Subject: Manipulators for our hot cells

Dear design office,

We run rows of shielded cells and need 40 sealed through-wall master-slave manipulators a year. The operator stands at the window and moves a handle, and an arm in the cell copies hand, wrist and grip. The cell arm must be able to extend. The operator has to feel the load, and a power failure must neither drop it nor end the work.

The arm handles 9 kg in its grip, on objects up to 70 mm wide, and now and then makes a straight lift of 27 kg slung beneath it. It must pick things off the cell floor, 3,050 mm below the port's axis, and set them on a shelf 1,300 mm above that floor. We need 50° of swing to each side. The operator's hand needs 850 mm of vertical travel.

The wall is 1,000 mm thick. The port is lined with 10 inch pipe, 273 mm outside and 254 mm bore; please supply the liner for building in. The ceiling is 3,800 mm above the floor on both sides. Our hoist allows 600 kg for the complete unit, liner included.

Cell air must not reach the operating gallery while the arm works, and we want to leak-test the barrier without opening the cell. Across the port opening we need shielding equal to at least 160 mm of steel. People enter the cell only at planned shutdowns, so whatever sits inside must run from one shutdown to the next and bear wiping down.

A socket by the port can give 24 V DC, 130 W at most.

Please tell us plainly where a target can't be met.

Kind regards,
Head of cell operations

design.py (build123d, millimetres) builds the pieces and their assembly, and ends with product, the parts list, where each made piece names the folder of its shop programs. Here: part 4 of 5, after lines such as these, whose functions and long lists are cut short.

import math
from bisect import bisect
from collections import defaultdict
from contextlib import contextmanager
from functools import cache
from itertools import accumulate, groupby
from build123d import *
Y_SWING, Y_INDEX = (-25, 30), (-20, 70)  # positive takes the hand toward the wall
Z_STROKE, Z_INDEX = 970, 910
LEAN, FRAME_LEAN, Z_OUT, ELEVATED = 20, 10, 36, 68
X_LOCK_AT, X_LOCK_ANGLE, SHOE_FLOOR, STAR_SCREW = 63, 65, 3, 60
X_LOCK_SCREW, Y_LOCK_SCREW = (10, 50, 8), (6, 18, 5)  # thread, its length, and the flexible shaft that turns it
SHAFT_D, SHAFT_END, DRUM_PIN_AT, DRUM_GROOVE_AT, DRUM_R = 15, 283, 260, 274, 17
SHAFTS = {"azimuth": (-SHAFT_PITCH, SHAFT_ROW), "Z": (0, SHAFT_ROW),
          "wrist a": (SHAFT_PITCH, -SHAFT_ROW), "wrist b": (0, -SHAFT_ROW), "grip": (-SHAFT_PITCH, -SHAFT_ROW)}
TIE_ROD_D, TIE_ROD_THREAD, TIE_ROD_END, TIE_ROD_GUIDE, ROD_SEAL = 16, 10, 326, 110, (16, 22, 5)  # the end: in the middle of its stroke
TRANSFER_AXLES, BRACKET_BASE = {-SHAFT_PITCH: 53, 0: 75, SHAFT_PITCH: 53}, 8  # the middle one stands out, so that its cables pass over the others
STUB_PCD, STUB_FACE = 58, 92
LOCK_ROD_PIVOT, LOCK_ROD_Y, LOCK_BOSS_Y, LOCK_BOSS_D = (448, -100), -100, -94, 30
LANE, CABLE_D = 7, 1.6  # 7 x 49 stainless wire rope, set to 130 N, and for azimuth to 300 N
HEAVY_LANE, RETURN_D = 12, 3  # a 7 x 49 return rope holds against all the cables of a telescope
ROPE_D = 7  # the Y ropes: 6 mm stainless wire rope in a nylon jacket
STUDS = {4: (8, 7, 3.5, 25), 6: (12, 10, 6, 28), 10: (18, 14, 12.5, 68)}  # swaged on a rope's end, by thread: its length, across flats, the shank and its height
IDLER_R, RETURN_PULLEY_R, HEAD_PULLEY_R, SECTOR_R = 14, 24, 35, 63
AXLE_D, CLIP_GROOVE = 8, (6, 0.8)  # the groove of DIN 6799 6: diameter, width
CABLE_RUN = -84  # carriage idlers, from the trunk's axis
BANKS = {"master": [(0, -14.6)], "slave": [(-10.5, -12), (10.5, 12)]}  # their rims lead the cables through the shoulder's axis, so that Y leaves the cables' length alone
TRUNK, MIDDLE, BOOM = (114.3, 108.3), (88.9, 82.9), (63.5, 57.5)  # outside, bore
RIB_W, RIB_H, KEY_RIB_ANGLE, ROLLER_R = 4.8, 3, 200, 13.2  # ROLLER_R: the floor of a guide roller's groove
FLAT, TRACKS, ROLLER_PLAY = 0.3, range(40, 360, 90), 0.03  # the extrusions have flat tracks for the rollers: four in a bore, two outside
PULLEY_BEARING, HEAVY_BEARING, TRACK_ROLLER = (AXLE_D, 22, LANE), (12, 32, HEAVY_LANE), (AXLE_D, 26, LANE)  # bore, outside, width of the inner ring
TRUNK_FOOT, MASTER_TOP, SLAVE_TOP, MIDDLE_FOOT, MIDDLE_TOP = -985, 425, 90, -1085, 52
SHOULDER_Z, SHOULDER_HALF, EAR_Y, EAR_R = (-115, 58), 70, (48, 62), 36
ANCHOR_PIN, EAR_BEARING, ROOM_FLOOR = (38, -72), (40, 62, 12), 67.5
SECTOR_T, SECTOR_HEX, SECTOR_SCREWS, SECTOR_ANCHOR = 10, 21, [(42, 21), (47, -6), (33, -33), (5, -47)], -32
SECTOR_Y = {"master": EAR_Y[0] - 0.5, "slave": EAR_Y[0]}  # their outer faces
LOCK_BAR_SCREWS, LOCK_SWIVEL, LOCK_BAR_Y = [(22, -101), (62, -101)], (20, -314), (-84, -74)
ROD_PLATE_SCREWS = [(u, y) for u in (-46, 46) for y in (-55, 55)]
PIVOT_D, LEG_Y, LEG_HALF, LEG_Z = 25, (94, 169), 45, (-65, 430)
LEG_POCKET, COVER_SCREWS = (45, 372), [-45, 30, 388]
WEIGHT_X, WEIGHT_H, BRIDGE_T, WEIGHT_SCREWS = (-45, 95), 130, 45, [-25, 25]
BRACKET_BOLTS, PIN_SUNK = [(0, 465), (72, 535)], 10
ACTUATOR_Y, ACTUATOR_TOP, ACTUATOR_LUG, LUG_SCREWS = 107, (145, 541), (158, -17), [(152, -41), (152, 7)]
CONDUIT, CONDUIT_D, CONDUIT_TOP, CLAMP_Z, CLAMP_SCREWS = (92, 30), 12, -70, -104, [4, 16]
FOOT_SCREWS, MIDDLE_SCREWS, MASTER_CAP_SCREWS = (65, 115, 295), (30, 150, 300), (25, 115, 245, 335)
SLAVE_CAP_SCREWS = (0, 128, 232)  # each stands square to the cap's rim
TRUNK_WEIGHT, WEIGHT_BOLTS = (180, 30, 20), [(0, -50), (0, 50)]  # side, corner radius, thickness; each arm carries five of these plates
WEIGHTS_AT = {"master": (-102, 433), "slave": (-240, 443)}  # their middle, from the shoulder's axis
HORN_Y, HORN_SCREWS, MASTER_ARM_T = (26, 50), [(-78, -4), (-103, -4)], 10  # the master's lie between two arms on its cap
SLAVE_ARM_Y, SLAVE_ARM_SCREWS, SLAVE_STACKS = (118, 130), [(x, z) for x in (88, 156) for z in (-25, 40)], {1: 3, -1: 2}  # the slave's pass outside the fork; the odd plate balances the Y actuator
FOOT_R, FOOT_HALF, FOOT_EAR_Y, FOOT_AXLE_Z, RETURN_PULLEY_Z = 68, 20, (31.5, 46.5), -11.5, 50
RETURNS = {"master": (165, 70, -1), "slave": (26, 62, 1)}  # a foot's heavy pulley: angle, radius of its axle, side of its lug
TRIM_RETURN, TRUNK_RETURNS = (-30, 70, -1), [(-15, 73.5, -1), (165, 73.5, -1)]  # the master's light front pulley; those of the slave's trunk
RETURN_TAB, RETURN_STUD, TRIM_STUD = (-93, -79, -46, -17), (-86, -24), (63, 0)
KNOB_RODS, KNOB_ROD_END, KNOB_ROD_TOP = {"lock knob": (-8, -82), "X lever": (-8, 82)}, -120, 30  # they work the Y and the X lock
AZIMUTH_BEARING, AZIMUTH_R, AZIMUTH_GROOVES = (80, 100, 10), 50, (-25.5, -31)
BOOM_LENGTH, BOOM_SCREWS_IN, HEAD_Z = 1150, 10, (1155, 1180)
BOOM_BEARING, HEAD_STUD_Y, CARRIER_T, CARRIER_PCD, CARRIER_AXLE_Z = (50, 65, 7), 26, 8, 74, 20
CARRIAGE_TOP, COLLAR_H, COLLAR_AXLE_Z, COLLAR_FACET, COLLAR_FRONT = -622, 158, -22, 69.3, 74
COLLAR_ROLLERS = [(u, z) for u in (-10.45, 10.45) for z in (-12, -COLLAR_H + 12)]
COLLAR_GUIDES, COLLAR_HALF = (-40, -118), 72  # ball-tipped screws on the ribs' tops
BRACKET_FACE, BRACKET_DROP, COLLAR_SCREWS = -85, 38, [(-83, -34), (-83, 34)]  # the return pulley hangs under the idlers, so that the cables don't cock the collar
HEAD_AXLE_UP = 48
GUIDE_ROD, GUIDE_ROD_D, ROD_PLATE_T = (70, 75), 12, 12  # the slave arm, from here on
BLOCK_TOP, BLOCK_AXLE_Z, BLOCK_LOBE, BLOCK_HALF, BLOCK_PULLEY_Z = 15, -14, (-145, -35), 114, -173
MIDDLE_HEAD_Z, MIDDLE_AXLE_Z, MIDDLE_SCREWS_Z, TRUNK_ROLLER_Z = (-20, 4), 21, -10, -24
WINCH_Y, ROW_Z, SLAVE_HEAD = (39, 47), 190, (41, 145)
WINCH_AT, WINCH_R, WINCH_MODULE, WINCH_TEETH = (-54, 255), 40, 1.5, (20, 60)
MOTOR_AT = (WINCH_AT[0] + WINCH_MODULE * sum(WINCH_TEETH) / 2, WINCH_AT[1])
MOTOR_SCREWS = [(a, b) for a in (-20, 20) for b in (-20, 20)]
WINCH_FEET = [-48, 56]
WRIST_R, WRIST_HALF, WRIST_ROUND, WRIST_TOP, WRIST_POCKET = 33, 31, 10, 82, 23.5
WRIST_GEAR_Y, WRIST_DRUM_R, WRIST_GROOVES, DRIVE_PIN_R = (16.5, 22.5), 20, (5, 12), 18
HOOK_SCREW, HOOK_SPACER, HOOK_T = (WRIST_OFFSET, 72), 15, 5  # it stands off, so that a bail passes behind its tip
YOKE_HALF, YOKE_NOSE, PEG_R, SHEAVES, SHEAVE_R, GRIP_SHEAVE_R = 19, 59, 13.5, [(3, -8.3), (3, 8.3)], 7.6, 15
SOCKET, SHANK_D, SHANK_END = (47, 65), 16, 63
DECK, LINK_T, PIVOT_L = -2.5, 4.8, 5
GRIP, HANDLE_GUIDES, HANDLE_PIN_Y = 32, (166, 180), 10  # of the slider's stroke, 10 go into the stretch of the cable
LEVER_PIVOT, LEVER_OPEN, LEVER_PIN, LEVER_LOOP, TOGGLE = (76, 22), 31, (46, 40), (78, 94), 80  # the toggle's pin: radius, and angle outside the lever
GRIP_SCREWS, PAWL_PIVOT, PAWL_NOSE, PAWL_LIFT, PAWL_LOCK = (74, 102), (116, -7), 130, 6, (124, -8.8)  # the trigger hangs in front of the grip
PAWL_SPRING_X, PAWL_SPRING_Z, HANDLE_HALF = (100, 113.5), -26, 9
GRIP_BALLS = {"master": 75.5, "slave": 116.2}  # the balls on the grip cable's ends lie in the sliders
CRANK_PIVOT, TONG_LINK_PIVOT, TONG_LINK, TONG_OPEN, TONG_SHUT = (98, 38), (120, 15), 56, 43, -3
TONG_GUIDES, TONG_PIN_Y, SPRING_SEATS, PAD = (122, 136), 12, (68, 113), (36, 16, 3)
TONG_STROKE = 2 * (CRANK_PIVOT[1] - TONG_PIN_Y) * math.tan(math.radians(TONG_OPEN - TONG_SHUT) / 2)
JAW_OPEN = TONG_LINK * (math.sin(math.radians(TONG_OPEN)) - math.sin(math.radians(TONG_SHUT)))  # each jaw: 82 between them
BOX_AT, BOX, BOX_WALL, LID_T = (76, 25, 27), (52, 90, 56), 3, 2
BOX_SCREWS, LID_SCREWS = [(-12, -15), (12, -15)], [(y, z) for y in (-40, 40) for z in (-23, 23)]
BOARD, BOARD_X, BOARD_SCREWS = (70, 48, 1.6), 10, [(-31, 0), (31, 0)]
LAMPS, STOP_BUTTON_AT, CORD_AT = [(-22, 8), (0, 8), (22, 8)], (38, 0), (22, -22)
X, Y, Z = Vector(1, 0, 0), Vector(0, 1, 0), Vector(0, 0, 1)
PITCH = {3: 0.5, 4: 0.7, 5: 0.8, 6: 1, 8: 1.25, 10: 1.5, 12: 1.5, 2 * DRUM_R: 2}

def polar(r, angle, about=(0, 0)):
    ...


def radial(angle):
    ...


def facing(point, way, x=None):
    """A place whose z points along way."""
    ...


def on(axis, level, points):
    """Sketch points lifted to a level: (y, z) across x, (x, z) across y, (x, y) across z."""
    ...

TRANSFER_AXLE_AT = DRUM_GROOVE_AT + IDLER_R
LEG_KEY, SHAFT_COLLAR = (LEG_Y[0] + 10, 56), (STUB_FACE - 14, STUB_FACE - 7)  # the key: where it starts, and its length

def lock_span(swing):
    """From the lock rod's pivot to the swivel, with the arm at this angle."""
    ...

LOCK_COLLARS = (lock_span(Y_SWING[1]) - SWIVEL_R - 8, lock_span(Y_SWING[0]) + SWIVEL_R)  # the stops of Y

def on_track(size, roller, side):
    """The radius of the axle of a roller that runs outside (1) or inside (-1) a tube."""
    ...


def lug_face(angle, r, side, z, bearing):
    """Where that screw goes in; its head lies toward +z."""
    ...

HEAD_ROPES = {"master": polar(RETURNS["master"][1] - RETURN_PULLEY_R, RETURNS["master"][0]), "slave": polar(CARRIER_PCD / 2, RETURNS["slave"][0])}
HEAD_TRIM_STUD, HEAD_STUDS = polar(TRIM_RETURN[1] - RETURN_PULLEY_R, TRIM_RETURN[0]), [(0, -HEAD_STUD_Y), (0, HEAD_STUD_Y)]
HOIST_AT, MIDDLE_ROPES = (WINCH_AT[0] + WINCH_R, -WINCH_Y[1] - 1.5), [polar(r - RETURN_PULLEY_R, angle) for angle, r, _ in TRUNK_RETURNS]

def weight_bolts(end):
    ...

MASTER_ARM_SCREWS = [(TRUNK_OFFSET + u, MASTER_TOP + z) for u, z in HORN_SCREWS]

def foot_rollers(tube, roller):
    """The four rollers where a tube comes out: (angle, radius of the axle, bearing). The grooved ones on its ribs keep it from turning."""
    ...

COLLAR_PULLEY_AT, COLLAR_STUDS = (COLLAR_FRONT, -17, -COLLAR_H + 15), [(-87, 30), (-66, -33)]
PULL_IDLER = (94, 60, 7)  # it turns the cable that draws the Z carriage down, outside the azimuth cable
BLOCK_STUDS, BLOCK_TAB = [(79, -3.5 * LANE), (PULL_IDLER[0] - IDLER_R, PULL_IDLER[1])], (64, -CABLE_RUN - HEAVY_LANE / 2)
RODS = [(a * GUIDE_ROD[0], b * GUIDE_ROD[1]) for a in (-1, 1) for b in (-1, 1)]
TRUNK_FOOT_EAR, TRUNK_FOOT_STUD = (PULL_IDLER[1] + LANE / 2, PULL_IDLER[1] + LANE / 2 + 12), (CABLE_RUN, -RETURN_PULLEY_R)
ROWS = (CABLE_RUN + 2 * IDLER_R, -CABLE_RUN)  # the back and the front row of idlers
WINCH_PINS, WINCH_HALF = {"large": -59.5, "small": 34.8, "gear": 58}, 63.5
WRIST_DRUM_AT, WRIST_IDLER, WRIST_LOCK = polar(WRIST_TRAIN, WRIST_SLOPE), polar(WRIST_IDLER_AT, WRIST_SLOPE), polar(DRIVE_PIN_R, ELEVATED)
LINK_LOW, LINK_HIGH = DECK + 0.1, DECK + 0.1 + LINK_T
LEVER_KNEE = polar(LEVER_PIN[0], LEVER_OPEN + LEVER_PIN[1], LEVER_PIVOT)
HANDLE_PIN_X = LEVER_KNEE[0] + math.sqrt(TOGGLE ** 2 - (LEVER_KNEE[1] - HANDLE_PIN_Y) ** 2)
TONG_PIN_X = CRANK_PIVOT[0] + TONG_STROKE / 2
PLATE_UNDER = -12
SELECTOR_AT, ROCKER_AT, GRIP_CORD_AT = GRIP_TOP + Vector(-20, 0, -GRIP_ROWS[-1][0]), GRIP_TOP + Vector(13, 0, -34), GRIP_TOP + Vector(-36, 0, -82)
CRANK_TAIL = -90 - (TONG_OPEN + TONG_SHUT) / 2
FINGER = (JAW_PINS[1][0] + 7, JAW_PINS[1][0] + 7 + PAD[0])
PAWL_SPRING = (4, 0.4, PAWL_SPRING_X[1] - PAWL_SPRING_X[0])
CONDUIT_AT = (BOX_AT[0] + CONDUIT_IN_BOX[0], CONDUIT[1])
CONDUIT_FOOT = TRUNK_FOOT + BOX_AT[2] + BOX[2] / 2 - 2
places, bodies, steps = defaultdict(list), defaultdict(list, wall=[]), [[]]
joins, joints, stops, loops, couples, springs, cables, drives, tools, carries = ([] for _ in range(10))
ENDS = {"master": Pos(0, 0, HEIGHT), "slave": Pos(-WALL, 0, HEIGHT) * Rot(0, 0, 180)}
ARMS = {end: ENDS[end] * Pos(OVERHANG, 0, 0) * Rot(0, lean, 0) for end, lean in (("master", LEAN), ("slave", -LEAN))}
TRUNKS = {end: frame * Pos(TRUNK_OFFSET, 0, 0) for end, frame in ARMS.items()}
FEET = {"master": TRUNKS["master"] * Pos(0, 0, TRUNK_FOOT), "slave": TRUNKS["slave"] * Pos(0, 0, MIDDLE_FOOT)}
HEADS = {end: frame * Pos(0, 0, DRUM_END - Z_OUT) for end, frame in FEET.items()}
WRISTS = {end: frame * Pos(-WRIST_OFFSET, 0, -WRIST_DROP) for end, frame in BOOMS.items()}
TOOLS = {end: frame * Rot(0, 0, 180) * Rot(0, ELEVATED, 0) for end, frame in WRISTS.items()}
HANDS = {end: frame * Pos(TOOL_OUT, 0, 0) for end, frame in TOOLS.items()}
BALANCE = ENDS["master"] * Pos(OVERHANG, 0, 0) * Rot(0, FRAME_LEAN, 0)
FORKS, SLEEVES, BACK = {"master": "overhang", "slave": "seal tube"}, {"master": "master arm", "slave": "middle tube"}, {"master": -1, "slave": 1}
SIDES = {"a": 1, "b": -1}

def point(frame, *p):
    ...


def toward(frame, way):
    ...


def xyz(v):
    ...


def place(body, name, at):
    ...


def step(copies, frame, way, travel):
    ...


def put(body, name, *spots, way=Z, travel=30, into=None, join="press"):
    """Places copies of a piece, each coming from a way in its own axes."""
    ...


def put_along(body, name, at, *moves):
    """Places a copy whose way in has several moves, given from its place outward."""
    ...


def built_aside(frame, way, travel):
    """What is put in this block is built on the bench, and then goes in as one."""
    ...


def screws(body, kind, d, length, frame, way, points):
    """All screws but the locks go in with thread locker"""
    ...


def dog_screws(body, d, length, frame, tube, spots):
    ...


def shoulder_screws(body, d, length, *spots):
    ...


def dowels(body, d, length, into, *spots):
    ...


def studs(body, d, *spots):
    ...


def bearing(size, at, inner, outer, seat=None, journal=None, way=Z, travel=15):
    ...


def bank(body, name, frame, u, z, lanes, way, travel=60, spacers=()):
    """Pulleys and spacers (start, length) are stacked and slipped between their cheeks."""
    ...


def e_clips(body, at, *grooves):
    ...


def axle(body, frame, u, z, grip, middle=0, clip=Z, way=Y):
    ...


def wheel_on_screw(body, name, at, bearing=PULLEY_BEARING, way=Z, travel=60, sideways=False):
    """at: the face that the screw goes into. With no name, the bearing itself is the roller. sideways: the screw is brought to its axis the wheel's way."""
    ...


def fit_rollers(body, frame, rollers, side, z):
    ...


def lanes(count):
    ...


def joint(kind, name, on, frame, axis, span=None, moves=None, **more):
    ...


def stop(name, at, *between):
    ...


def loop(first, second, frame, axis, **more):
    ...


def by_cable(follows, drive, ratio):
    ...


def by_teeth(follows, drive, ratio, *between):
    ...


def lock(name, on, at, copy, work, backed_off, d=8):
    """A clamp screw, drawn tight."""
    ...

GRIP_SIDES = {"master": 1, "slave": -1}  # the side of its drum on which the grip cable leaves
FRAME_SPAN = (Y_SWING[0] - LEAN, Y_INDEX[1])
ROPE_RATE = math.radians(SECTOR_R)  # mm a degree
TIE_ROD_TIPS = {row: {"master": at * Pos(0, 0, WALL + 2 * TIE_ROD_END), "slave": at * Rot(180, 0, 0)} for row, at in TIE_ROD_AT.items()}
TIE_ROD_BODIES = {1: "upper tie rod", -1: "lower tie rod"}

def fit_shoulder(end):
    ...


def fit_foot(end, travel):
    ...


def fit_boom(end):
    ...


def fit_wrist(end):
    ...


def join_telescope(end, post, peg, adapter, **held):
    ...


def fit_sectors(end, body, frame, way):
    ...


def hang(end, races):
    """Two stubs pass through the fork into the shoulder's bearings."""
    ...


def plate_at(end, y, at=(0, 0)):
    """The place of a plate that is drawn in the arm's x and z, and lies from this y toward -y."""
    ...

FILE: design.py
# ------------------------------------------------------------------------ Master arm
COLLAR = TRUNKS["master"] * Pos(0, 0, CARRIAGE_TOP)
COLLAR_PULLEY, BRACKET_PULLEY = COLLAR * facing(COLLAR_PULLEY_AT, X), COLLAR * facing((BRACKET_FACE, 0, -COLLAR_H - BRACKET_DROP), -X)
COLLAR_STUDS_AT = COLLAR * Pos(*COLLAR_STUDS[0], 0), COLLAR * facing((*COLLAR_STUDS[1], -COLLAR_H), -Z)
LAMP_BOX = FEET["master"] * Pos(*BOX_AT)
KNOBS = {body: FEET["master"] * Pos(*at, FOOT_HALF + 0.1) for body, at in KNOB_RODS.items()}
LOCK_PIVOT, SWIVEL_AT = point(ENDS["master"], LOCK_ROD_PIVOT[0], LOCK_ROD_Y, LOCK_ROD_PIVOT[1]), point(ARMS["master"], LOCK_SWIVEL[0], LOCK_ROD_Y, LOCK_SWIVEL[1])
LOCK_ROD, SWIVEL = (facing(at, -Y, SWIVEL_AT - LOCK_PIVOT) for at in (LOCK_PIVOT, SWIVEL_AT))
EYES = [point(frame, x, ACTUATOR_Y, z) for frame, (x, z) in ((BALANCE, ACTUATOR_TOP), (ARMS["master"], ACTUATOR_LUG))]
ACTUATOR, ACTUATOR_ROD = (facing(eye, EYES[1] - EYES[0], Y.cross(EYES[1] - EYES[0])) for eye in EYES)
Y_SPAN = [a - LEAN for a in Y_SWING]

def fit_collar():
    posts = put("master arm", "Stop post", *[TRUNKS["master"] * facing((u, y, SHOULDER_Z[0]), -Z) for u, y in ROD_PLATE_SCREWS[:2]], travel=12)
    with built_aside(COLLAR, -Z, 380):
        collar = put("collar", "Collar", COLLAR)
        for side in (-1, 1):
            for u, z in COLLAR_ROLLERS:
                at = COLLAR * facing((u, side * 58, z), Y * side, Z * (1 if z > -COLLAR_H / 2 else -1))
                roller = put("collar", "Collar roller", at * Pos(0, 0, 0.2), way=X)
                joins.append([roller, dowels("collar", 5, 14, collar, at), "press"])
        bank("collar", "Idler", COLLAR, CABLE_RUN, COLLAR_AXLE_Z, lanes(7), -X)
        axle("collar", COLLAR, CABLE_RUN, COLLAR_AXLE_Z, 84)
        wheel_on_screw("collar", "Return pulley", COLLAR_PULLEY)
        studs("collar", 4, *COLLAR_STUDS_AT)
        put("collar", "Collar bracket", COLLAR * Pos(0, 0, -COLLAR_H), way=-Z)
        screws("collar", "Cap", 6, 20, COLLAR, -Z, on("z", -COLLAR_H - 10, COLLAR_SCREWS))
        wheel_on_screw("collar", "Heavy pulley", BRACKET_PULLEY, HEAVY_BEARING)
    put("collar", "Ball screw", *[COLLAR * facing((0, side * (TRUNK[0] / 2 + RIB_H + 0.05), z), Y * side) for side in (-1, 1) for z in COLLAR_GUIDES], travel=14)
    joint("slide", "collar", "master arm", COLLAR, Z, (-Z_OUT / 2, (Z_STROKE - Z_OUT) / 2))
    by_cable("collar", "Z", 0.5)
    stop("Z", Z_STROKE - Z_OUT, collar, posts[0])


def fit_lamp_box():
    body, trunk = "master arm", TRUNKS["master"]
    put(body, "Lamp box", LAMP_BOX, way=X)
    screws(body, "Button", 5, 12, LAMP_BOX, X, on("x", BOX_WALL + 1, BOX_SCREWS))
    put(body, "Relay board", LAMP_BOX * facing((BOARD_X, 0, 0), X, Y), travel=50)
    screws(body, "Button", 3, 8, LAMP_BOX, X, on("x", BOARD_X + BOARD[2], BOARD_SCREWS))
    put(body, "Gland", LAMP_BOX * facing((*CORD_AT, -BOX[2] / 2), -Z), travel=12)
    put(body, "Gland nut", LAMP_BOX * Pos(*CORD_AT, BOX_WALL - BOX[2] / 2), travel=6)
    put(body, "Stop button", LAMP_BOX * facing((STOP_BUTTON_AT[0], BOX[1] / 2, STOP_BUTTON_AT[1]), Y), travel=20)
    put(body, "Button nut", LAMP_BOX * facing((STOP_BUTTON_AT[0], BOX[1] / 2 - BOX_WALL, STOP_BUTTON_AT[1]), -Y), travel=16)
    front = LAMP_BOX * facing((BOX[0], 0, 0), X, Y)
    with built_aside(front, Z, 15):
        put(body, "Box lid", front)
        put(body, "Lamp", *[front * Pos(y, z, LID_T) for y, z in LAMPS], travel=15)
        put(body, "Lamp nut", *[front * facing((y, z, 0), -Z) for y, z in LAMPS], travel=12)
    screws(body, "Button", 3, 8, front, Z, on("z", LID_T, LID_SCREWS))
    put(body, "Conduit clip", trunk * Pos(0, 0, CLAMP_Z), way=X)
    screws(body, "Button", 4, 12, trunk, X, on("x", SHOULDER_HALF + 6, [(y, CLAMP_Z) for y in CLAMP_SCREWS]))
    put(body, "Conduit", trunk * Pos(*CONDUIT_AT, CONDUIT_FOOT), travel=CONDUIT_TOP - CONDUIT_FOOT)
    screws(body, "Set", 4, 4, trunk, X, [(CONDUIT_AT[0] + CONDUIT_D / 2 + 4, CONDUIT_AT[1], CLAMP_Z)])


def fit_lock_control(body, handle, screw, side):
    at = KNOBS[body]
    put(body, "Knob rod", at, travel=125)
    e_clips(body, at * Rot(0, 0, -85 * side), 0)
    collar_at = at * Pos(0, 0, -2 * FOOT_HALF - 8.2) * Rot(0, 0, 90 * side)
    put(body, "Shaft collar 8", collar_at, way=-Z, travel=85)
    screws(body, "Set", 4, 4, collar_at, X, [(8, 0, 4)])
    put(body, handle, at * facing((0, 0, KNOB_ROD_END + 16), -Z, radial(150)), travel=20)
    joint("hinge", body, "master arm", at, -Z)
    by_cable(body, screw, 1)


def flat(tool, side, at, z, angle):
    """A place in the plane of the linkage, on one side of the twist axis."""
    return tool * Pos(at[0], side * at[1], z) * Rot(0, 0, side * angle)


def fit_handle():
    tool, body = HANDS["master"], "handle"
    with built_aside(tool, X, 20):
        frame = put(body, "Handle frame", tool)
        with built_aside(tool, -Z, 20):
            grip = put(body, "Pistol grip", tool)
            put(body, "Insert M4x8", *[tool * Pos(x, 0, PLATE_UNDER) for x in GRIP_SCREWS], travel=10, into=grip)
            put(body, "Selector", tool * facing(SELECTOR_AT, -Z, X), travel=20, into=grip, join="glue")  # silicone, so that it can be changed
            put(body, "Rocker", tool * facing(ROCKER_AT, X, Z), travel=20, into=grip)
            put(body, "Cord grommet", tool * facing(GRIP_CORD_AT, X), way=-Z, travel=15, into=grip)
        screws(body, "Flat", 4, 16, tool, Z, [(x, 0, DECK - 0.1) for x in GRIP_SCREWS])
        seat_at, pawl_at = tool * facing((PAWL_SPRING_X[0], 0, PAWL_SPRING_Z), X), tool * facing((PAWL_PIVOT[0], 0, PAWL_PIVOT[1]), -Y, X)
        spring = put(body, "Pawl spring", seat_at, travel=10)
        pawl = put_along("pawl", "Pawl", pawl_at, toward(tool, X * 1.6), toward(tool, Z * -40))
        dowels(body, 3, 16, frame, pawl_at * Pos(0, 0, -8))
        lock_at = tool * facing((PAWL_LOCK[0], LINK_T / 2 + 10 + PITCH[3], PAWL_LOCK[1]), Y)  # a turn in, it keeps the lifted pawl out of work
        lock_out = put("pawl lock", "Lock-out screw", lock_at, travel=10)
        joint("screw", "pawl lock", body, lock_at, Z, (-360, 0), pitch=PITCH[3])
        stop("pawl lock", -360, lock_out, pawl)
        slider = put("grip", "Handle slider", tool)
        guides = shoulder_screws(body, 5, 5, *[tool * Pos(x, 0, DECK) for x in HANDLE_GUIDES])
        joint("slide", "grip", body, tool * Pos(HANDLE_GUIDES[0], 0, 0), X, (0, GRIP), after={"pawl": PAWL_LIFT}, holds_by=[pawl, slider])
        joint("hinge", "pawl", body, pawl_at, -Z, (0, PAWL_LIFT))
        springs.append({"copy": spring, "from": [body, xyz(seat_at.position)], "to": ["pawl", xyz(point(seat_at, 0, 0, PAWL_SPRING[2]))]})
        stop("grip", 0, slider, guides[1])
        stop("grip", GRIP, slider, guides[0])
        stop("pawl", 0, pawl, slider)
        stop("pawl", PAWL_LIFT, pawl, grip)
        slope = math.degrees(math.atan2(HANDLE_PIN_Y - LEVER_KNEE[1], HANDLE_PIN_X - LEVER_KNEE[0]))
        for name, side in SIDES.items():
            lever, toggle = f"finger lever {name}", f"toggle {name}"
            at, knee, pin = flat(tool, side, LEVER_PIVOT, 0, LEVER_OPEN), flat(tool, side, LEVER_KNEE, LINK_HIGH, slope), flat(tool, side, (HANDLE_PIN_X, HANDLE_PIN_Y), LINK_HIGH, 0)
            put(lever, "Finger lever", at * Rot(90 - 90 * side, 0, 0), way=Z * side)
            shoulder_screws(body, 5, 5, at * Pos(0, 0, DECK))
            with built_aside(at, -Z, 30):
                ring = put(lever, "Finger loop", at * Pos(0, 0, LINK_LOW))
                put(lever, "Insert M3x5", *[at * Pos(x, 0, LINK_LOW) for x in LEVER_LOOP], travel=8, into=ring)
            screws(lever, "Flat", 3, 10, at, Z, [(x, 0, LINK_HIGH - 0.1) for x in LEVER_LOOP])
            put(toggle, "Toggle link", knee * Pos(0, 0, -DECK))
            shoulder_screws(lever, 5, 5, knee)
            shoulder_screws("grip", 5, 5, pin)
            joint("hinge", lever, body, at, Z)
            joint("hinge", toggle, lever, knee, Z)
            loop(toggle, "grip", pin * Pos(0, 0, -DECK), Z)
    screws(body, "Set", 5, 5, tool, -Z, [(55, 0, PLATE_UNDER)])


def fit_master_arm():
    body, arm, trunk, foot = "master arm", ARMS["master"], TRUNKS["master"], FEET["master"]
    cap = trunk * Pos(0, 0, MASTER_TOP)
    with built_aside(ENDS["master"], X, 250):
        races = fit_shoulder("master")
        fit_collar()
        post, peg = fit_foot("master", 70)
        boom = fit_boom("master")
        with built_aside(cap, Z, 25):
            put(body, "Master cap", cap)
            bank(body, "Head pulley", cap, -HEAD_PULLEY_R, HEAD_AXLE_UP, lanes(7), Z)
            axle(body, cap, -HEAD_PULLEY_R, HEAD_AXLE_UP, 70)
        dog_screws(body, 5, 12, cap, TRUNK, [(a, -9) for a in MASTER_CAP_SCREWS])
        adapter = fit_wrist("master")
        lock_at = foot * facing((FLAT - BOOM[0] / 2 - STAR_SCREW, 0, 10), -X)
        join_telescope("master", post, peg, adapter, **lock("Z lock", body, lock_at, put("Z lock", "Star knob", lock_at, travel=STAR_SCREW), boom, 1080))
        fit_handle()
        fit_lamp_box()
        fit_lock_control("lock knob", "Ball knob", "Y lock", -1)
        fit_lock_control("X lever", "Clamping lever", "X lock", 1)
        put(body, "Lock bar", arm, way=-Y)
        screws(body, "Cap", 8, 35, arm, -Y, on("y", LOCK_BAR_Y[0], LOCK_BAR_SCREWS))
        put(body, "Actuator lug", arm, way=Y)
        screws(body, "Cap", 8, 25, arm, Y, on("y", LEG_Y[0] - 9, LUG_SCREWS))
    stubs = hang("master", races)
    fit_master_weights()
    fit_balance_frame(stubs)
    fit_y_lock()


def fit_master_weights():
    """They balance the trunk about X and Y, wherever the frame stands."""
    body, arm, t, half = "master arm", ARMS["master"], TRUNK_WEIGHT[2], HORN_Y[1]
    with built_aside(arm, -X, 80):
        put(body, "Master weight arm", plate_at("master", half + MASTER_ARM_T))
        for y in range(half, -half, -t):
            put(body, "Trunk weight", plate_at("master", y, WEIGHTS_AT["master"]))
        put(body, "Master weight arm", plate_at("master", -half))
        screws(body, "Cap", 10, 130, arm, Y, on("y", half + MASTER_ARM_T, weight_bolts("master")))
        put(body, "Flange nut", *[plate_at("master", -half - MASTER_ARM_T, at) for at in weight_bolts("master")])
    for side in (-1, 1):
        screws(body, "Cap", 8, 25, arm, Y * side, on("y", side * (half + MASTER_ARM_T), MASTER_ARM_SCREWS))


def fit_balance_frame(stubs):
    body, middle = "balance frame", sum(LEG_Y) / 2
    sectors = fit_sectors("master", body, BALANCE * Rot(0, -60, 0), Vector(-1, 6, 0).normalized())
    for side, stub, sector in zip((-1, 1), stubs, sectors[::-1]):
        leg, at = BALANCE * Pos(0, side * middle, 0), BALANCE * facing((0, 0, 0), Y * side, -X * side)
        shaft = put(body, "Frame shaft", at, travel=60, into=sector, join="glue")  # retaining compound takes up the hexagon's play
        bearing("6805", at * Pos(0, 0, SHAFT_COLLAR[1]), body, "overhang", stub, shaft, travel=90)
        put(body, "Leg spacer", at * Pos(0, 0, STUB_FACE), travel=85)
        put(body, f"Key {LEG_KEY[1]}", at * Pos(0, PIVOT_D / 2 - 4, LEG_KEY[0]), way=Y, travel=10, into=shaft)
        with built_aside(at, Z, 85):
            put(body, "Leg", leg)
            put(body, "Leg cover", leg * facing((LEG_HALF, 0, 0), X, Y))
            screws(body, "Button", 4, 8, leg, X, [(LEG_HALF + 2, 0, z) for z in COVER_SCREWS])
        put(body, "End washer", at * Pos(0, 0, LEG_Y[1]), travel=10)
        screws(body, "Button", 8, 16, at, Z, [(0, 0, LEG_Y[1] + 3)])
    put(body, "Balance weight", BALANCE * Pos(0, -middle, LEG_Z[1]))
    with built_aside(BALANCE, Z, 30):
        put(body, "Bracket weight", BALANCE * Pos(0, middle, LEG_Z[1]))
        put(body, "Actuator bracket", BALANCE, way=-Y)
        screws(body, "Cap", 10, 30, BALANCE, -Y, on("y", LEG_Y[0] - 12, BRACKET_BOLTS))
    top = BALANCE * Pos(0, 0, LEG_Z[1] + WEIGHT_H)
    put(body, "Bridge weight", top)
    screws(body, "Cap", 10, 180, top, Z, [(x, s * middle, BRIDGE_T - 15) for x in WEIGHT_SCREWS for s in (-1, 1)])
    unit = place("actuator", "Actuator case", ACTUATOR), place("actuator rod", "Actuator rod", ACTUATOR_ROD)
    step(unit, BALANCE, Y, 100)
    for holder, eye in ((body, ACTUATOR), ("master arm", ACTUATOR_ROD)):
        shoulder_screws(holder, 12, 35, eye * facing((0, LEG_Y[0] - PIN_SUNK - ACTUATOR_Y, 0), Y))
    joint("hinge", "balance", "overhang", BALANCE, Y, FRAME_SPAN, body, holds_by=list(unit))
    joint("hinge", "actuator", body, ACTUATOR, Y)
    strokes = [(point(BALANCE * Rot(0, a, 0), ACTUATOR_TOP[0], ACTUATOR_Y, ACTUATOR_TOP[1]) - EYES[1]).length for a in (Y_INDEX[0], 0, Y_INDEX[1])]
    joint("slide", "Y index", "actuator", ACTUATOR_ROD, -Z, (strokes[1] - strokes[0], strokes[1] - strokes[2]), "actuator rod")
    loop("actuator rod", "master arm", ACTUATOR_ROD, Y)
    drives.append({"joint": "Y index", "by": list(unit), "rated": 6000, "peak": 7500, "speed": 5})


def fit_y_lock():
    along, near, far = LOCK_ROD * facing((0, 0, 0), X), lock_span(Y_SWING[1]), lock_span(Y_SWING[0])
    with built_aside(LOCK_ROD, Z, 30):
        put("lock rod", "Rod end", LOCK_ROD)
        rod = put("lock rod", "Lock rod", along)
        inner = put("lock rod", "Pinned collar", along * Pos(0, 0, LOCK_COLLARS[0]), travel=300)
        swivel = put("lock swivel", "Lock swivel", SWIVEL, way=X, travel=260)
        outer = put("lock rod", "Pinned collar", along * Pos(0, 0, LOCK_COLLARS[1]))
        dowels("lock rod", 3, 16, rod, *[along * facing((-8, 0, z + 4), X) for z in LOCK_COLLARS])
        screw = put("Y lock", "Lock screw", SWIVEL * Pos(0, 0, 4), travel=15)
    shoulder_screws("overhang", 8, 16, LOCK_ROD * Pos(0, 0, LOCK_ROD_Y - LOCK_BOSS_Y - 4))
    put("lock swivel", "Circlip 16", SWIVEL * Pos(0, 0, LOCK_ROD_Y - LOCK_BAR_Y[0] - 11.25), way=-Z, travel=5)
    joint("hinge", "lock rod", "overhang", LOCK_ROD, Z)
    joint("slide", "lock swivel", "lock rod", SWIVEL, X, (near - lock_span(LEAN), far - lock_span(LEAN)))
    joint("hinge", "Y", "overhang", ARMS["master"], Y, Y_SPAN, "master arm", **lock("Y lock", "lock swivel", SWIVEL, screw, rod, 180, d=Y_LOCK_SCREW[0]))
    loop("lock swivel", "master arm", SWIVEL * Pos(0, 0, LOCK_ROD_Y - sum(LOCK_BAR_Y) / 2), Z)
    stop("Y", Y_SPAN[0], swivel, outer)
    stop("Y", Y_SPAN[1], swivel, inner)


# ------------------------------------------------------------------------ Slave arm
CARRIAGES = {"Z carriage": TRUNKS["slave"] * Pos(0, 0, CARRIAGE_TOP), "extension carriage": TRUNKS["slave"] * Pos(0, 0, CARRIAGE_TOP - Z_OUT / 2) * Rot(0, 0, 180)}
TRUNK_END = TRUNKS["slave"] * Pos(0, 0, TRUNK_FOOT)
WINCH = TRUNKS["slave"] * facing((WINCH_AT[0], 0, WINCH_AT[1]), Y, X)
MOTOR = TRUNKS["slave"] * facing((MOTOR_AT[0], WINCH_Y[0], MOTOR_AT[1]), Y, X)
BLOCK_PULLEY, BLOCK_STUDS_AT = facing((BLOCK_TAB[1], 0, BLOCK_PULLEY_Z), X), (Pos(*BLOCK_STUDS[0], BLOCK_TOP), facing((*BLOCK_STUDS[1], BLOCK_LOBE[0]), -Z))


def fit_carriages():
    body, trunk, under = "slave arm", TRUNKS["slave"], SHOULDER_Z[0] - ROD_PLATE_T
    put(body, "Rod plate", trunk * Pos(0, 0, SHOULDER_Z[0]), way=-Z, travel=900)
    screws(body, "Cap", 6, 20, trunk, -Z, on("z", under, ROD_PLATE_SCREWS))
    put(body, "Guide rod", *[trunk * Pos(u, y, 0) for u, y in RODS], way=-Z, travel=15)
    for (name, at), (slide, end) in zip(CARRIAGES.items(), (("slave Z", Z_STROKE - Z_OUT), ("Z index", Z_INDEX))):
        rests = [at * Pos(u, y, BLOCK_LOBE[1] + end / 2) * Rot(0, 0, math.copysign(45, y)) for u, y in RODS[2:]]
        collars = put(body, "Shaft collar 12", *rests, way=-Z, travel=820)
        for rest in rests:
            screws(body, "Set", 6, 6, rest, X, [(GUIDE_ROD_D / 2 + 6, 0, GUIDE_ROD_D / 2)])
        with built_aside(at, -Z, 400):
            block = put(name, "Slave carriage", at)
            put(name, "Carriage bush", *[at * facing((u, y, z), way) for z, way in ((BLOCK_LOBE[1] - 20, Z), (BLOCK_LOBE[0] + 20, -Z)) for u, y in RODS[2:]], travel=25, into=block)
            fillers = [(-4.5 * LANE, LANE), (3.5 * LANE, LANE)] if name == "Z carriage" else []
            bank(name, "Idler", at, -CABLE_RUN, BLOCK_AXLE_Z, lanes(9 - len(fillers)), X, spacers=fillers)
            axle(name, at, -CABLE_RUN, BLOCK_AXLE_Z, 84)
            wheel_on_screw(name, "Heavy pulley", at * BLOCK_PULLEY, HEAVY_BEARING)
            studs(name, 4, *[at * stud for stud in BLOCK_STUDS_AT[:2 if name == "Z carriage" else 1]])
        stop(slide, end, block, collars[0])
    with built_aside(TRUNK_END, -Z, 40):
        put(body, "Trunk foot", TRUNK_END)
        fit_rollers(body, TRUNK_END, foot_rollers(MIDDLE, HEAVY_BEARING), -1, TRUNK_ROLLER_Z)
        studs(body, 6, TRUNK_END * Pos(*TRUNK_FOOT_STUD, FOOT_HALF))
        u, y, z = PULL_IDLER
        bank(body, "Idler", TRUNK_END, u, z, [y], X)
        axle(body, TRUNK_END, u, z, 19, middle=sum(TRUNK_FOOT_EAR) / 2 - LANE / 2)
    dog_screws(body, 5, 12, TRUNK_END, TRUNK, [(a, 10) for a in FOOT_SCREWS])
    for at in TRUNK_RETURNS:
        wheel_on_screw(body, "Heavy pulley", TRUNK_END * lug_face(*at, RETURN_PULLEY_Z, HEAVY_BEARING), HEAVY_BEARING, X, sideways=True)
    joint("slide", "Z carriage", body, CARRIAGES["Z carriage"], Z, (-Z_OUT / 2, (Z_STROKE - Z_OUT) / 2))
    joint("slide", "extension carriage", body, CARRIAGES["extension carriage"], Z, (0, Z_INDEX / 2))
    by_cable("slave Z", "Z carriage", 2)
    by_cable("extension carriage", "winch", math.radians(WINCH_R / 2))


def fit_winch():
    body, trunk, middle = "slave arm", TRUNKS["slave"], sum(WINCH_Y) / 2
    top = trunk * Pos(0, 0, SLAVE_TOP)
    with built_aside(top, Z, 25):
        cap = put(body, "Slave cap", top)
        for side in (-1, 1):
            plate = put(body, "Winch plate", trunk * Pos(0, side * middle, 0))
            screws(body, "Cap", 5, 30, top, -Z, [(u, side * middle, -12) for u in WINCH_FEET])
            _, race = bearing("6802", WINCH * facing((0, 0, side * (WINCH_Y[1] - 5)), Z * side), "winch", body)
            joins.append([race, plate, "glue"])  # retaining compound
        bank(body, "Head pulley", trunk, *SLAVE_HEAD, lanes(7), X, 100, [(-WINCH_Y[0] + 0.1, 14.4), (3.5 * LANE, 14.4)])
        axle(body, trunk, *SLAVE_HEAD, 2 * WINCH_Y[1])
        for u, way in zip(ROWS, (-X, X)):
            bank(body, "Idler", trunk, u, ROW_Z, lanes(11), way)
            axle(body, trunk, u, ROW_Z, 2 * WINCH_Y[1])
        motor = place(body, "Winch motor", MOTOR), place("winch motor", "Winch motor shaft", MOTOR * Rot(0, 0, 180 / WINCH_TEETH[0]))
        steps[-1].append({"put": list(motor), "path": [xyz(toward(trunk, Y * -26)), xyz(toward(trunk, Z * 100))]})
        screws(body, "Flat", 4, 16, MOTOR, Z, on("z", WINCH_Y[1] - WINCH_Y[0] - 0.1, MOTOR_SCREWS))
        put("winch", "Small winch drum", WINCH * Pos(0, 0, WINCH_Y[0] - 25), way=-X, travel=50)
        shaft = put("winch", "Winch shaft", WINCH, travel=2 * WINCH_HALF)
        put("winch", "Large winch drum", WINCH * facing((0, 0, -WINCH_Y[1] - 0.2), -Z, -X), travel=20)
        gear = put("winch", "Winch gear", WINCH, travel=20)
        pinion_at = MOTOR * Pos(0, 0, -WINCH_Y[0]) * Rot(0, 0, 180 / WINCH_TEETH[0])
        pinion = put("winch motor", "Winch pinion", pinion_at, travel=20)
        dowels("winch", 4, 24, shaft, *[WINCH * facing((0, 12, z), -Y) for z in WINCH_PINS.values()])
        dowels("winch motor", 4, 24, motor[1], pinion_at * facing((0, 12, WINCH_PINS["gear"]), -Y))
    dog_screws(body, 5, 12, top, TRUNK, [(a, -9) for a in SLAVE_CAP_SCREWS])
    joint("hinge", "winch", body, WINCH, Z)
    joint("hinge", "winch motor", body, MOTOR, Z)
    by_cable("winch", "Z index", math.degrees(1 / WINCH_R))
    by_teeth("winch motor", "winch", -WINCH_TEETH[1] / WINCH_TEETH[0], pinion, gear)
    drives.append({"joint": "Z index", "by": list(motor), "rated": 420, "peak": 800, "speed": 42})
    return cap


def fit_tong():
    tool, body = HANDS["slave"], "tong"
    with built_aside(tool, X, 20):
        frame = put(body, "Tong body", tool)
        spring_at = tool * facing((SPRING_SEATS[0], 0, 0), X, Z)
        with built_aside(tool, Z, 20):
            slider = put("slave grip", "Tong slider", tool)
            spring = put(body, "Tong spring", spring_at, way=-Z)
        put(body, "Spring bush", tool * facing((SHANK_END, 0, 0), X), way=-Z, travel=40, into=frame)
        guides = shoulder_screws(body, 5, 5, *[tool * Pos(x, 0, DECK) for x in TONG_GUIDES])
        joint("slide", "slave grip", body, tool * Pos(TONG_GUIDES[0], 0, 0), -X, (0, TONG_STROKE))
        springs.append({"copy": spring, "from": [body, xyz(spring_at.position)], "to": ["slave grip", xyz(point(tool, SPRING_SEATS[1], 0, 0))]})
        stop("slave grip", 0, slider, guides[0])
        stop("slave grip", TONG_STROKE, slider, guides[1])
        for name, side in SIDES.items():
            crank, link, jaw, over = f"crank {name}", f"tong link {name}", f"jaw {name}", Rot(90 - 90 * side, 0, 0)
            crank_at, link_at = (flat(tool, side, at, LINK_HIGH, TONG_OPEN) for at in (CRANK_PIVOT, TONG_LINK_PIVOT))
            pin = flat(tool, side, (TONG_PIN_X, TONG_PIN_Y), LINK_HIGH, TONG_OPEN + CRANK_TAIL)
            put(crank, "Bell crank", crank_at * Pos(0, 0, -DECK) * over, way=Z * side)
            put(link, "Tong link", link_at * Pos(0, 0, -DECK))
            shoulder_screws(body, 5, 5, crank_at, link_at)
            shoulder_screws("slave grip", 5, 5, pin)
            with built_aside(tool, -Z, 20):
                finger = put(jaw, "Jaw", tool * over)
                put(jaw, "Jaw pad", tool * over * facing((FINGER[0], JAW_OPEN + PAD[2], 0), -Y, X), travel=10, into=finger, join="glue")
            shoulder_screws(jaw, 5, 5, crank_at * Pos(TONG_LINK, 0, 0), link_at * Pos(TONG_LINK, 0, 0))
            joint("hinge", crank, body, crank_at, Z)
            joint("hinge", link, body, link_at, Z)
            joint("hinge", jaw, crank, crank_at * Pos(TONG_LINK, 0, 0), Z)
            loop(link, jaw, link_at * Pos(TONG_LINK, 0, 0), Z)
            loop(crank, "slave grip", pin * Pos(0, 0, -DECK), Z, type="slot", along=xyz(toward(pin, X)))
    screws(body, "Set", 5, 5, tool, -Z, [(55, 0, PLATE_UNDER)])
    tools.append({"on": "Tong body-1", "at": xyz(point(tool, FINGER[1], 0, 0)), "payload_kg": 9})


def fit_slave_weights():
    """They take half of the slave's moment off the Y rope and the X jack, and turn with the slave when X is indexed."""
    body, arm, (inner, outer), t = "slave arm", ARMS["slave"], SLAVE_ARM_Y, TRUNK_WEIGHT[2]
    for side, count in SLAVE_STACKS.items():
        put(body, "Arm spacer", *[arm * facing(at, Y * side) for at in on("y", side * SHOULDER_HALF, SLAVE_ARM_SCREWS)])
        with built_aside(arm, Y * side, 30):
            put(body, "Slave weight arm", plate_at("slave", max(side * inner, side * outer)))
            for k in range(count):
                put(body, "Trunk weight", plate_at("slave", side * (outer + (k + 0.5) * t) + t / 2, WEIGHTS_AT["slave"]), way=-Z * side)
            screws(body, "Cap", 10, count * t + 10, arm, Y * side, on("y", side * (outer + count * t), weight_bolts("slave")))
        screws(body, "Cap", 8, 75, arm, Y * side, on("y", side * outer, SLAVE_ARM_SCREWS))


def fit_slave_arm():
    body, trunk = "slave arm", TRUNKS["slave"]
    top = trunk * Pos(0, 0, MIDDLE_TOP)
    with built_aside(ENDS["slave"], X, 250):
        races = fit_shoulder("slave")
        fit_carriages()
        with built_aside(trunk, Z, 1400):
            put("middle tube", "Middle tube", trunk)
            fit_boom("slave")
            head = put("middle tube", "Middle head", top)
            dog_screws("middle tube", 4, 10, top, MIDDLE, [(a, MIDDLE_SCREWS_Z) for a in MIDDLE_SCREWS])
            fit_rollers("middle tube", top, [(a, on_track(TRUNK[1], HEAVY_BEARING, -1), HEAVY_BEARING) for a in TRACKS], 1, MIDDLE_AXLE_Z)
        post, peg = fit_foot("slave", 200)
        stop("Z index", 0, head, fit_winch())
        join_telescope("slave", post, peg, fit_wrist("slave"))
        hook_at = WRISTS["slave"] * facing((HOOK_SCREW[0], WRIST_HALF, HOOK_SCREW[1]), Y, -X)
        put("slave boom", "Hook spacer", hook_at)
        carries.append({"on": [put("slave boom", "Load hook", hook_at * Pos(0, 0, HOOK_SPACER))], "newtons": 265})
        screws("slave boom", "Cap", 6, 35, hook_at, Z, [(0, 0, HOOK_SPACER + HOOK_T)])
        fit_tong()
        fit_sectors("slave", body, ARMS["slave"], -X)
        for side in (-1, 1):
            screws(body, "Flat", 8, 20, ARMS["slave"], Y * side, on("y", side * (EAR_Y[1] - 2), SECTOR_SCREWS))
    hang("slave", races)
    fit_slave_weights()
    joint("hinge", "slave Y", "seal tube", ARMS["slave"], -Y, FRAME_SPAN, body)
    joint("slide", "Z index", body, TRUNK_END, -Z, (0, Z_INDEX), "middle tube")


def couple_through_the_wall():
    """Master to transfer shaft or tie rod, and from there to the slave, at 1:1 in all."""
    for body in TIE_ROD_BODIES.values():
        by_cable(body, "balance", ROPE_RATE)
    by_cable("slave Y", TIE_ROD_BODIES[1], 1 / ROPE_RATE)
    by_cable("grip shaft", "grip", math.degrees(1 / DRUM_R))
    by_cable("slave grip", "grip shaft", math.radians(DRUM_R) * TONG_STROKE / GRIP)
    for shaft, master, slave, ratio in (("Z", "collar", "Z carriage", -math.degrees(1 / DRUM_R)), ("azimuth", "azimuth", "slave azimuth", AZIMUTH_R / DRUM_R),
                                        *((f"wrist {name}", f"master drum {name}", f"slave drum {name}", -WRIST_DRUM_R / DRUM_R) for name in SIDES)):
        by_cable(f"{shaft} shaft", master, ratio)
        by_cable(slave, f"{shaft} shaft", 1 / ratio)


# ------------------------------------------------------------------------ Cables
def tie(body, frame, *p):
    return body, point(frame, *p)


def stud_end(body, d, at):
    return tie(body, at, 0, 0, STUDS[d][3])


def stop_sleeve(body, at, d):
    cables.append({"d": 2 * d + 0.5, "finish": "copper", "through": [[body, xyz(point(at, 0, 0, z)), xyz(toward(at, Z))] for z in (0, 9)]})
    return tie(body, at, 0, 0, 4)


def wheel(body, frame, centre, axis, r, drum=None):
    """The cable passes it right-handed about the axis. drum: the turning body that the cable's end is fast to."""
    return body, point(frame, centre), toward(frame, axis), r, drum


def reeve(*run, d=CABLE_D, finish="stainless steel", wound=150, tensioner=None):
    """Lays a cable from tie to tie, tangent to the wheels between them. tensioner: the span that has a turnbuckle, next to its tie or else in its middle."""
    ends = [[item[1], item[1]] for item in run]
    for _ in range(6):
        for k, (_, centre, *rim) in enumerate(run):
            for leaving in (0, 1):
                if rim and 0 <= (other := k - 1 + 2 * leaving) < len(run):
                    (axis, r, _), out = rim, ends[other][1 - leaving] - centre
                    out -= axis * out.dot(axis)
                    ends[k][leaving] = centre + out.normalized().rotate(Axis((0, 0, 0), axis), math.degrees(math.acos(r / out.length)) * (1 - 2 * leaving)) * r
    through = []
    for k, (body, centre, *rim) in enumerate(run):
        if not rim:
            through.append([body, xyz(centre), xyz((ends[min(k + 1, len(run) - 1)][0] - ends[max(k - 1, 0)][1]).normalized())])
            continue
        spin, (first, last) = Axis((0, 0, 0), rim[0]), (p - centre for p in ends[k])
        first, last = (last.rotate(spin, -wound) if k == 0 else first), (first.rotate(spin, wound) if k == len(run) - 1 else last)
        angle = math.degrees(math.atan2(first.cross(last).dot(rim[0]), first.dot(last))) % 360
        count = math.ceil(angle / 60)
        for arm in (first.rotate(spin, angle * i / count) for i in range(count + 1)):
            through.append([body, xyz(centre + arm), xyz(rim[0].cross(arm).normalized())])
        if rim[2]:
            through[-1 if k else 0][0] = rim[2]
    cables.append({"d": d, "finish": finish, "through": through})
    if tensioner is not None:
        (item, start), (_, end) = sorted(((run[tensioner], ends[tensioner][1]), (run[tensioner + 1], ends[tensioner + 1][0])), key=lambda pair: len(pair[0]))
        way = (end - start).normalized()
        middle = start + way * 36 if len(item) == 2 else (start + end) / 2
        cables.append({"d": 1.5 * d + 2.2, "finish": "brass", "through": [[item[0], xyz(middle + way * half), xyz(way)] for half in (-30, 30)]})


def from_shaft(end, shaft, side):
    """Off a transfer drum on its +y or -y side, and over the idler there."""
    (y, z), hand = SHAFTS[shaft], -BACK[end]
    row = math.copysign(1, z)
    return (wheel("seal tube", ENDS[end], (DRUM_GROOVE_AT + side, hand * y, z), X * (side * hand * row), DRUM_R, f"{shaft} shaft"),
            wheel("seal tube", ENDS[end], (TRANSFER_AXLE_AT, hand * (y + side * DRUM_R), row * TRANSFER_AXLES[y]), Y * row, IDLER_R))


def over_shoulder(end, lane, sense=1):
    """sense 1: over the lower bank and down; -1: under the slave's upper bank and up."""
    x, z = BANKS[end][sense < 0]
    return wheel(f"{end} arm", ARMS[end], (x, lane, z), Y * sense, IDLER_R)


def to_back_row(lane):
    return [wheel("extension carriage", CARRIAGES["extension carriage"], (-CABLE_RUN, -lane, BLOCK_AXLE_Z), Y, IDLER_R), *over_rows(lane)]


def over_rows(lane):
    return [wheel("slave arm", TRUNKS["slave"], (u, lane, ROW_Z), Y, IDLER_R) for u in ROWS]

def into_boom(end, lane):
    """Round the carriages and over the head pulley."""
    if end == "master":
        return [wheel("collar", COLLAR, (CABLE_RUN, lane, COLLAR_AXLE_Z), -Y, IDLER_R), wheel("master arm", TRUNKS[end], (-HEAD_PULLEY_R, lane, MASTER_TOP + HEAD_AXLE_UP), Y, HEAD_PULLEY_R)]
    return [*to_back_row(lane), wheel("Z carriage", CARRIAGES["Z carriage"], (-CABLE_RUN, lane, BLOCK_AXLE_Z), Y, IDLER_R),
            wheel("slave arm", TRUNKS[end], (SLAVE_HEAD[0], lane, SLAVE_HEAD[1]), -Y, HEAD_PULLEY_R)]


def reeve_arm(end):
    hand, back, boom, foot, wrist, tool = -BACK[end], BACK[end], f"{end} boom", FEET[end], WRISTS[end], TOOLS[end]
    for name, side in SIDES.items():
        for k, groove in enumerate(WRIST_GROOVES):
            lane, edge = hand * side * LANE * (k + 1), 2 * k - 1
            reeve(*from_shaft(end, f"wrist {name}", side * edge), over_shoulder(end, lane), *into_boom(end, lane),
                  wheel(boom, wrist, (WRIST_DRUM_AT[0], side * groove, WRIST_DRUM_AT[1]), Y * edge, WRIST_DRUM_R, f"{end} drum {name}"), tensioner=1 if k else None)
        lane = hand * side * 3 * LANE
        reeve(tie(f"{end} arm", ARMS[end], ANCHOR_PIN[0] - AXLE_D / 2 - CABLE_D / 2, lane, ANCHOR_PIN[1]), *into_boom(end, lane),
              stud_end(f"{end} head", 4, HEADS[end] * Pos(0, hand * side * HEAD_STUD_Y, HEAD_Z[1] + CARRIER_T)), tensioner=0)
        lane = hand * side * 4 * LANE
        reeve(*from_shaft(end, "azimuth", side), over_shoulder(end, lane), *(to_back_row(lane) if end == "slave" else []),
              wheel(SLEEVES[end], foot, (-back * CABLE_RUN, hand * side * AZIMUTH_R, FOOT_AXLE_Z), Y * back, IDLER_R),
              wheel(SLEEVES[end], foot, (0, 0, AZIMUTH_GROOVES[side < 0]), -Z * side, AZIMUTH_R, f"{end} azimuth drum"), wound=200, tensioner=1 if side > 0 else None)
    reeve(*from_shaft(end, "grip", GRIP_SIDES[end]), over_shoulder(end, 0), *into_boom(end, 0), wheel(boom, wrist, (WRIST_DRUM_AT[0], 0, WRIST_DRUM_AT[1]), Y, GRIP_SHEAVE_R),
          tie(f"{end} yoke", tool, SHEAVES[0][0], 0, 0), tie(f"{end} yoke", tool, 12, 0, 0), tie("grip" if end == "master" else "slave grip", HANDS[end], GRIP_BALLS[end], 0, 0), d=1.2, tensioner=1)


def through_tube(body, foot, pulley_at, sense=1):
    """Round the pulley in a tube's wall. sense 1: down inside, and up outside."""
    angle, r, _ = pulley_at
    return wheel(body, foot, (*polar(r, angle), RETURN_PULLEY_Z), -radial(angle + 90) * sense, RETURN_PULLEY_R)


def reeve_returns():
    """Each holds a telescope's tube and its carriage down against the cables."""
    foot, (lift, extension) = FEET["master"], CARRIAGES.values()
    master, slave = (stop_sleeve(f"{end} head", HEADS[end] * Pos(*HEAD_ROPES[end], HEAD_Z[1]), RETURN_D) for end in ENDS)
    front, back = (stop_sleeve("middle tube", TRUNKS["slave"] * Pos(*hole, MIDDLE_TOP + MIDDLE_HEAD_Z[1]), RETURN_D) for hole in MIDDLE_ROPES)
    over = lambda body, at: wheel(body, at, (0, 0, HEAVY_LANE / 2), -Z, RETURN_PULLEY_R)
    reeve(master, through_tube("master arm", foot, RETURNS["master"]), over("collar", BRACKET_PULLEY), stud_end("master arm", 6, foot * Pos(*RETURN_STUD, FOOT_HALF)), d=RETURN_D, tensioner=2)
    reeve(front, through_tube("slave arm", TRUNK_END, TRUNK_RETURNS[0]), over("Z carriage", lift * BLOCK_PULLEY), through_tube("middle tube", FEET["slave"], RETURNS["slave"], -1), slave, d=RETURN_D)
    reeve(back, through_tube("slave arm", TRUNK_END, TRUNK_RETURNS[1]), over("extension carriage", extension * BLOCK_PULLEY),
          stud_end("slave arm", 6, TRUNK_END * Pos(*TRUNK_FOOT_STUD, FOOT_HALF)), d=RETURN_D, tensioner=2)
    # The light rope on the master's front is set to 25 N: it takes the play out of the collar's rollers.
    reeve(stud_end("master head", 4, HEADS["master"] * facing((*HEAD_TRIM_STUD, HEAD_Z[0]), -Z)), through_tube("master arm", foot, TRIM_RETURN),
          wheel("collar", COLLAR_PULLEY, (0, 0, LANE / 2), -Z, RETURN_PULLEY_R), stud_end("master arm", 4, foot * Pos(*TRIM_STUD, FOOT_HALF)), tensioner=2)


def reeve_ropes():
    """The upper rope carries the slave arm. It runs on the far side."""
    for row, rod in TIE_ROD_BODIES.items():
        for end, body in (("master", "balance frame"), ("slave", "slave arm")):
            sector = wheel(FORKS[end], ARMS[end], (0, -BACK[end] * row * (SECTOR_Y[end] - SECTOR_T / 2), 0), Y * row, SECTOR_R, body)
            reeve(stud_end(rod, TIE_ROD_THREAD, TIE_ROD_TIPS[row][end]), sector, d=ROPE_D, finish="black plastic", wound=80, tensioner=0 if (row, end) == (-1, "master") else None)


def reeve_cables():
    foot, trunk, lift, extension = FEET["master"], TRUNKS["slave"], *CARRIAGES.values()
    reeve_ropes()
    reeve_returns()
    for end in ENDS:
        reeve_arm(end)
    reeve(*from_shaft("master", "Z", 1), over_shoulder("master", 3 * LANE), stud_end("collar", 4, COLLAR_STUDS_AT[0]))
    reeve(*from_shaft("master", "Z", -1), over_shoulder("master", -3 * LANE), wheel("master arm", foot, (CABLE_RUN, -4 * LANE, FOOT_AXLE_Z), -Y, IDLER_R), stud_end("collar", 4, COLLAR_STUDS_AT[1]), tensioner=3)
    reeve(*from_shaft("slave", "Z", 1), over_shoulder("slave", -3 * LANE, -1), *over_rows(-5 * LANE), stud_end("Z carriage", 4, lift * BLOCK_STUDS_AT[0]))
    reeve(*from_shaft("slave", "Z", -1), over_shoulder("slave", 3 * LANE, -1), *over_rows(5 * LANE), wheel("slave arm", TRUNK_END, PULL_IDLER, Y, IDLER_R),
          stud_end("Z carriage", 4, lift * BLOCK_STUDS_AT[1]), tensioner=5)
    reeve(wheel("slave arm", trunk, (WINCH_AT[0], HOIST_AT[1] - 1, WINCH_AT[1]), Y, WINCH_R, "winch"), stop_sleeve("middle tube", trunk * facing((*HOIST_AT, MIDDLE_TOP + MIDDLE_HEAD_Z[0]), -Z), CABLE_D), wound=300)
    reeve(wheel("slave arm", trunk, (WINCH_AT[0], 22, WINCH_AT[1]), -Y, WINCH_R / 2, "winch"), stud_end("extension carriage", 4, extension * BLOCK_STUDS_AT[0]), wound=300)


# ------------------------------------------------------------------------ Leads
def lead(d, finish, *stations):
    """Stations are (body, frame, point, direction)."""
    cables.append({"d": d, "finish": finish, "through": [[body, xyz(point(frame, p)), xyz(toward(frame, Vector(way).normalized()))] for body, frame, p, way in stations]})
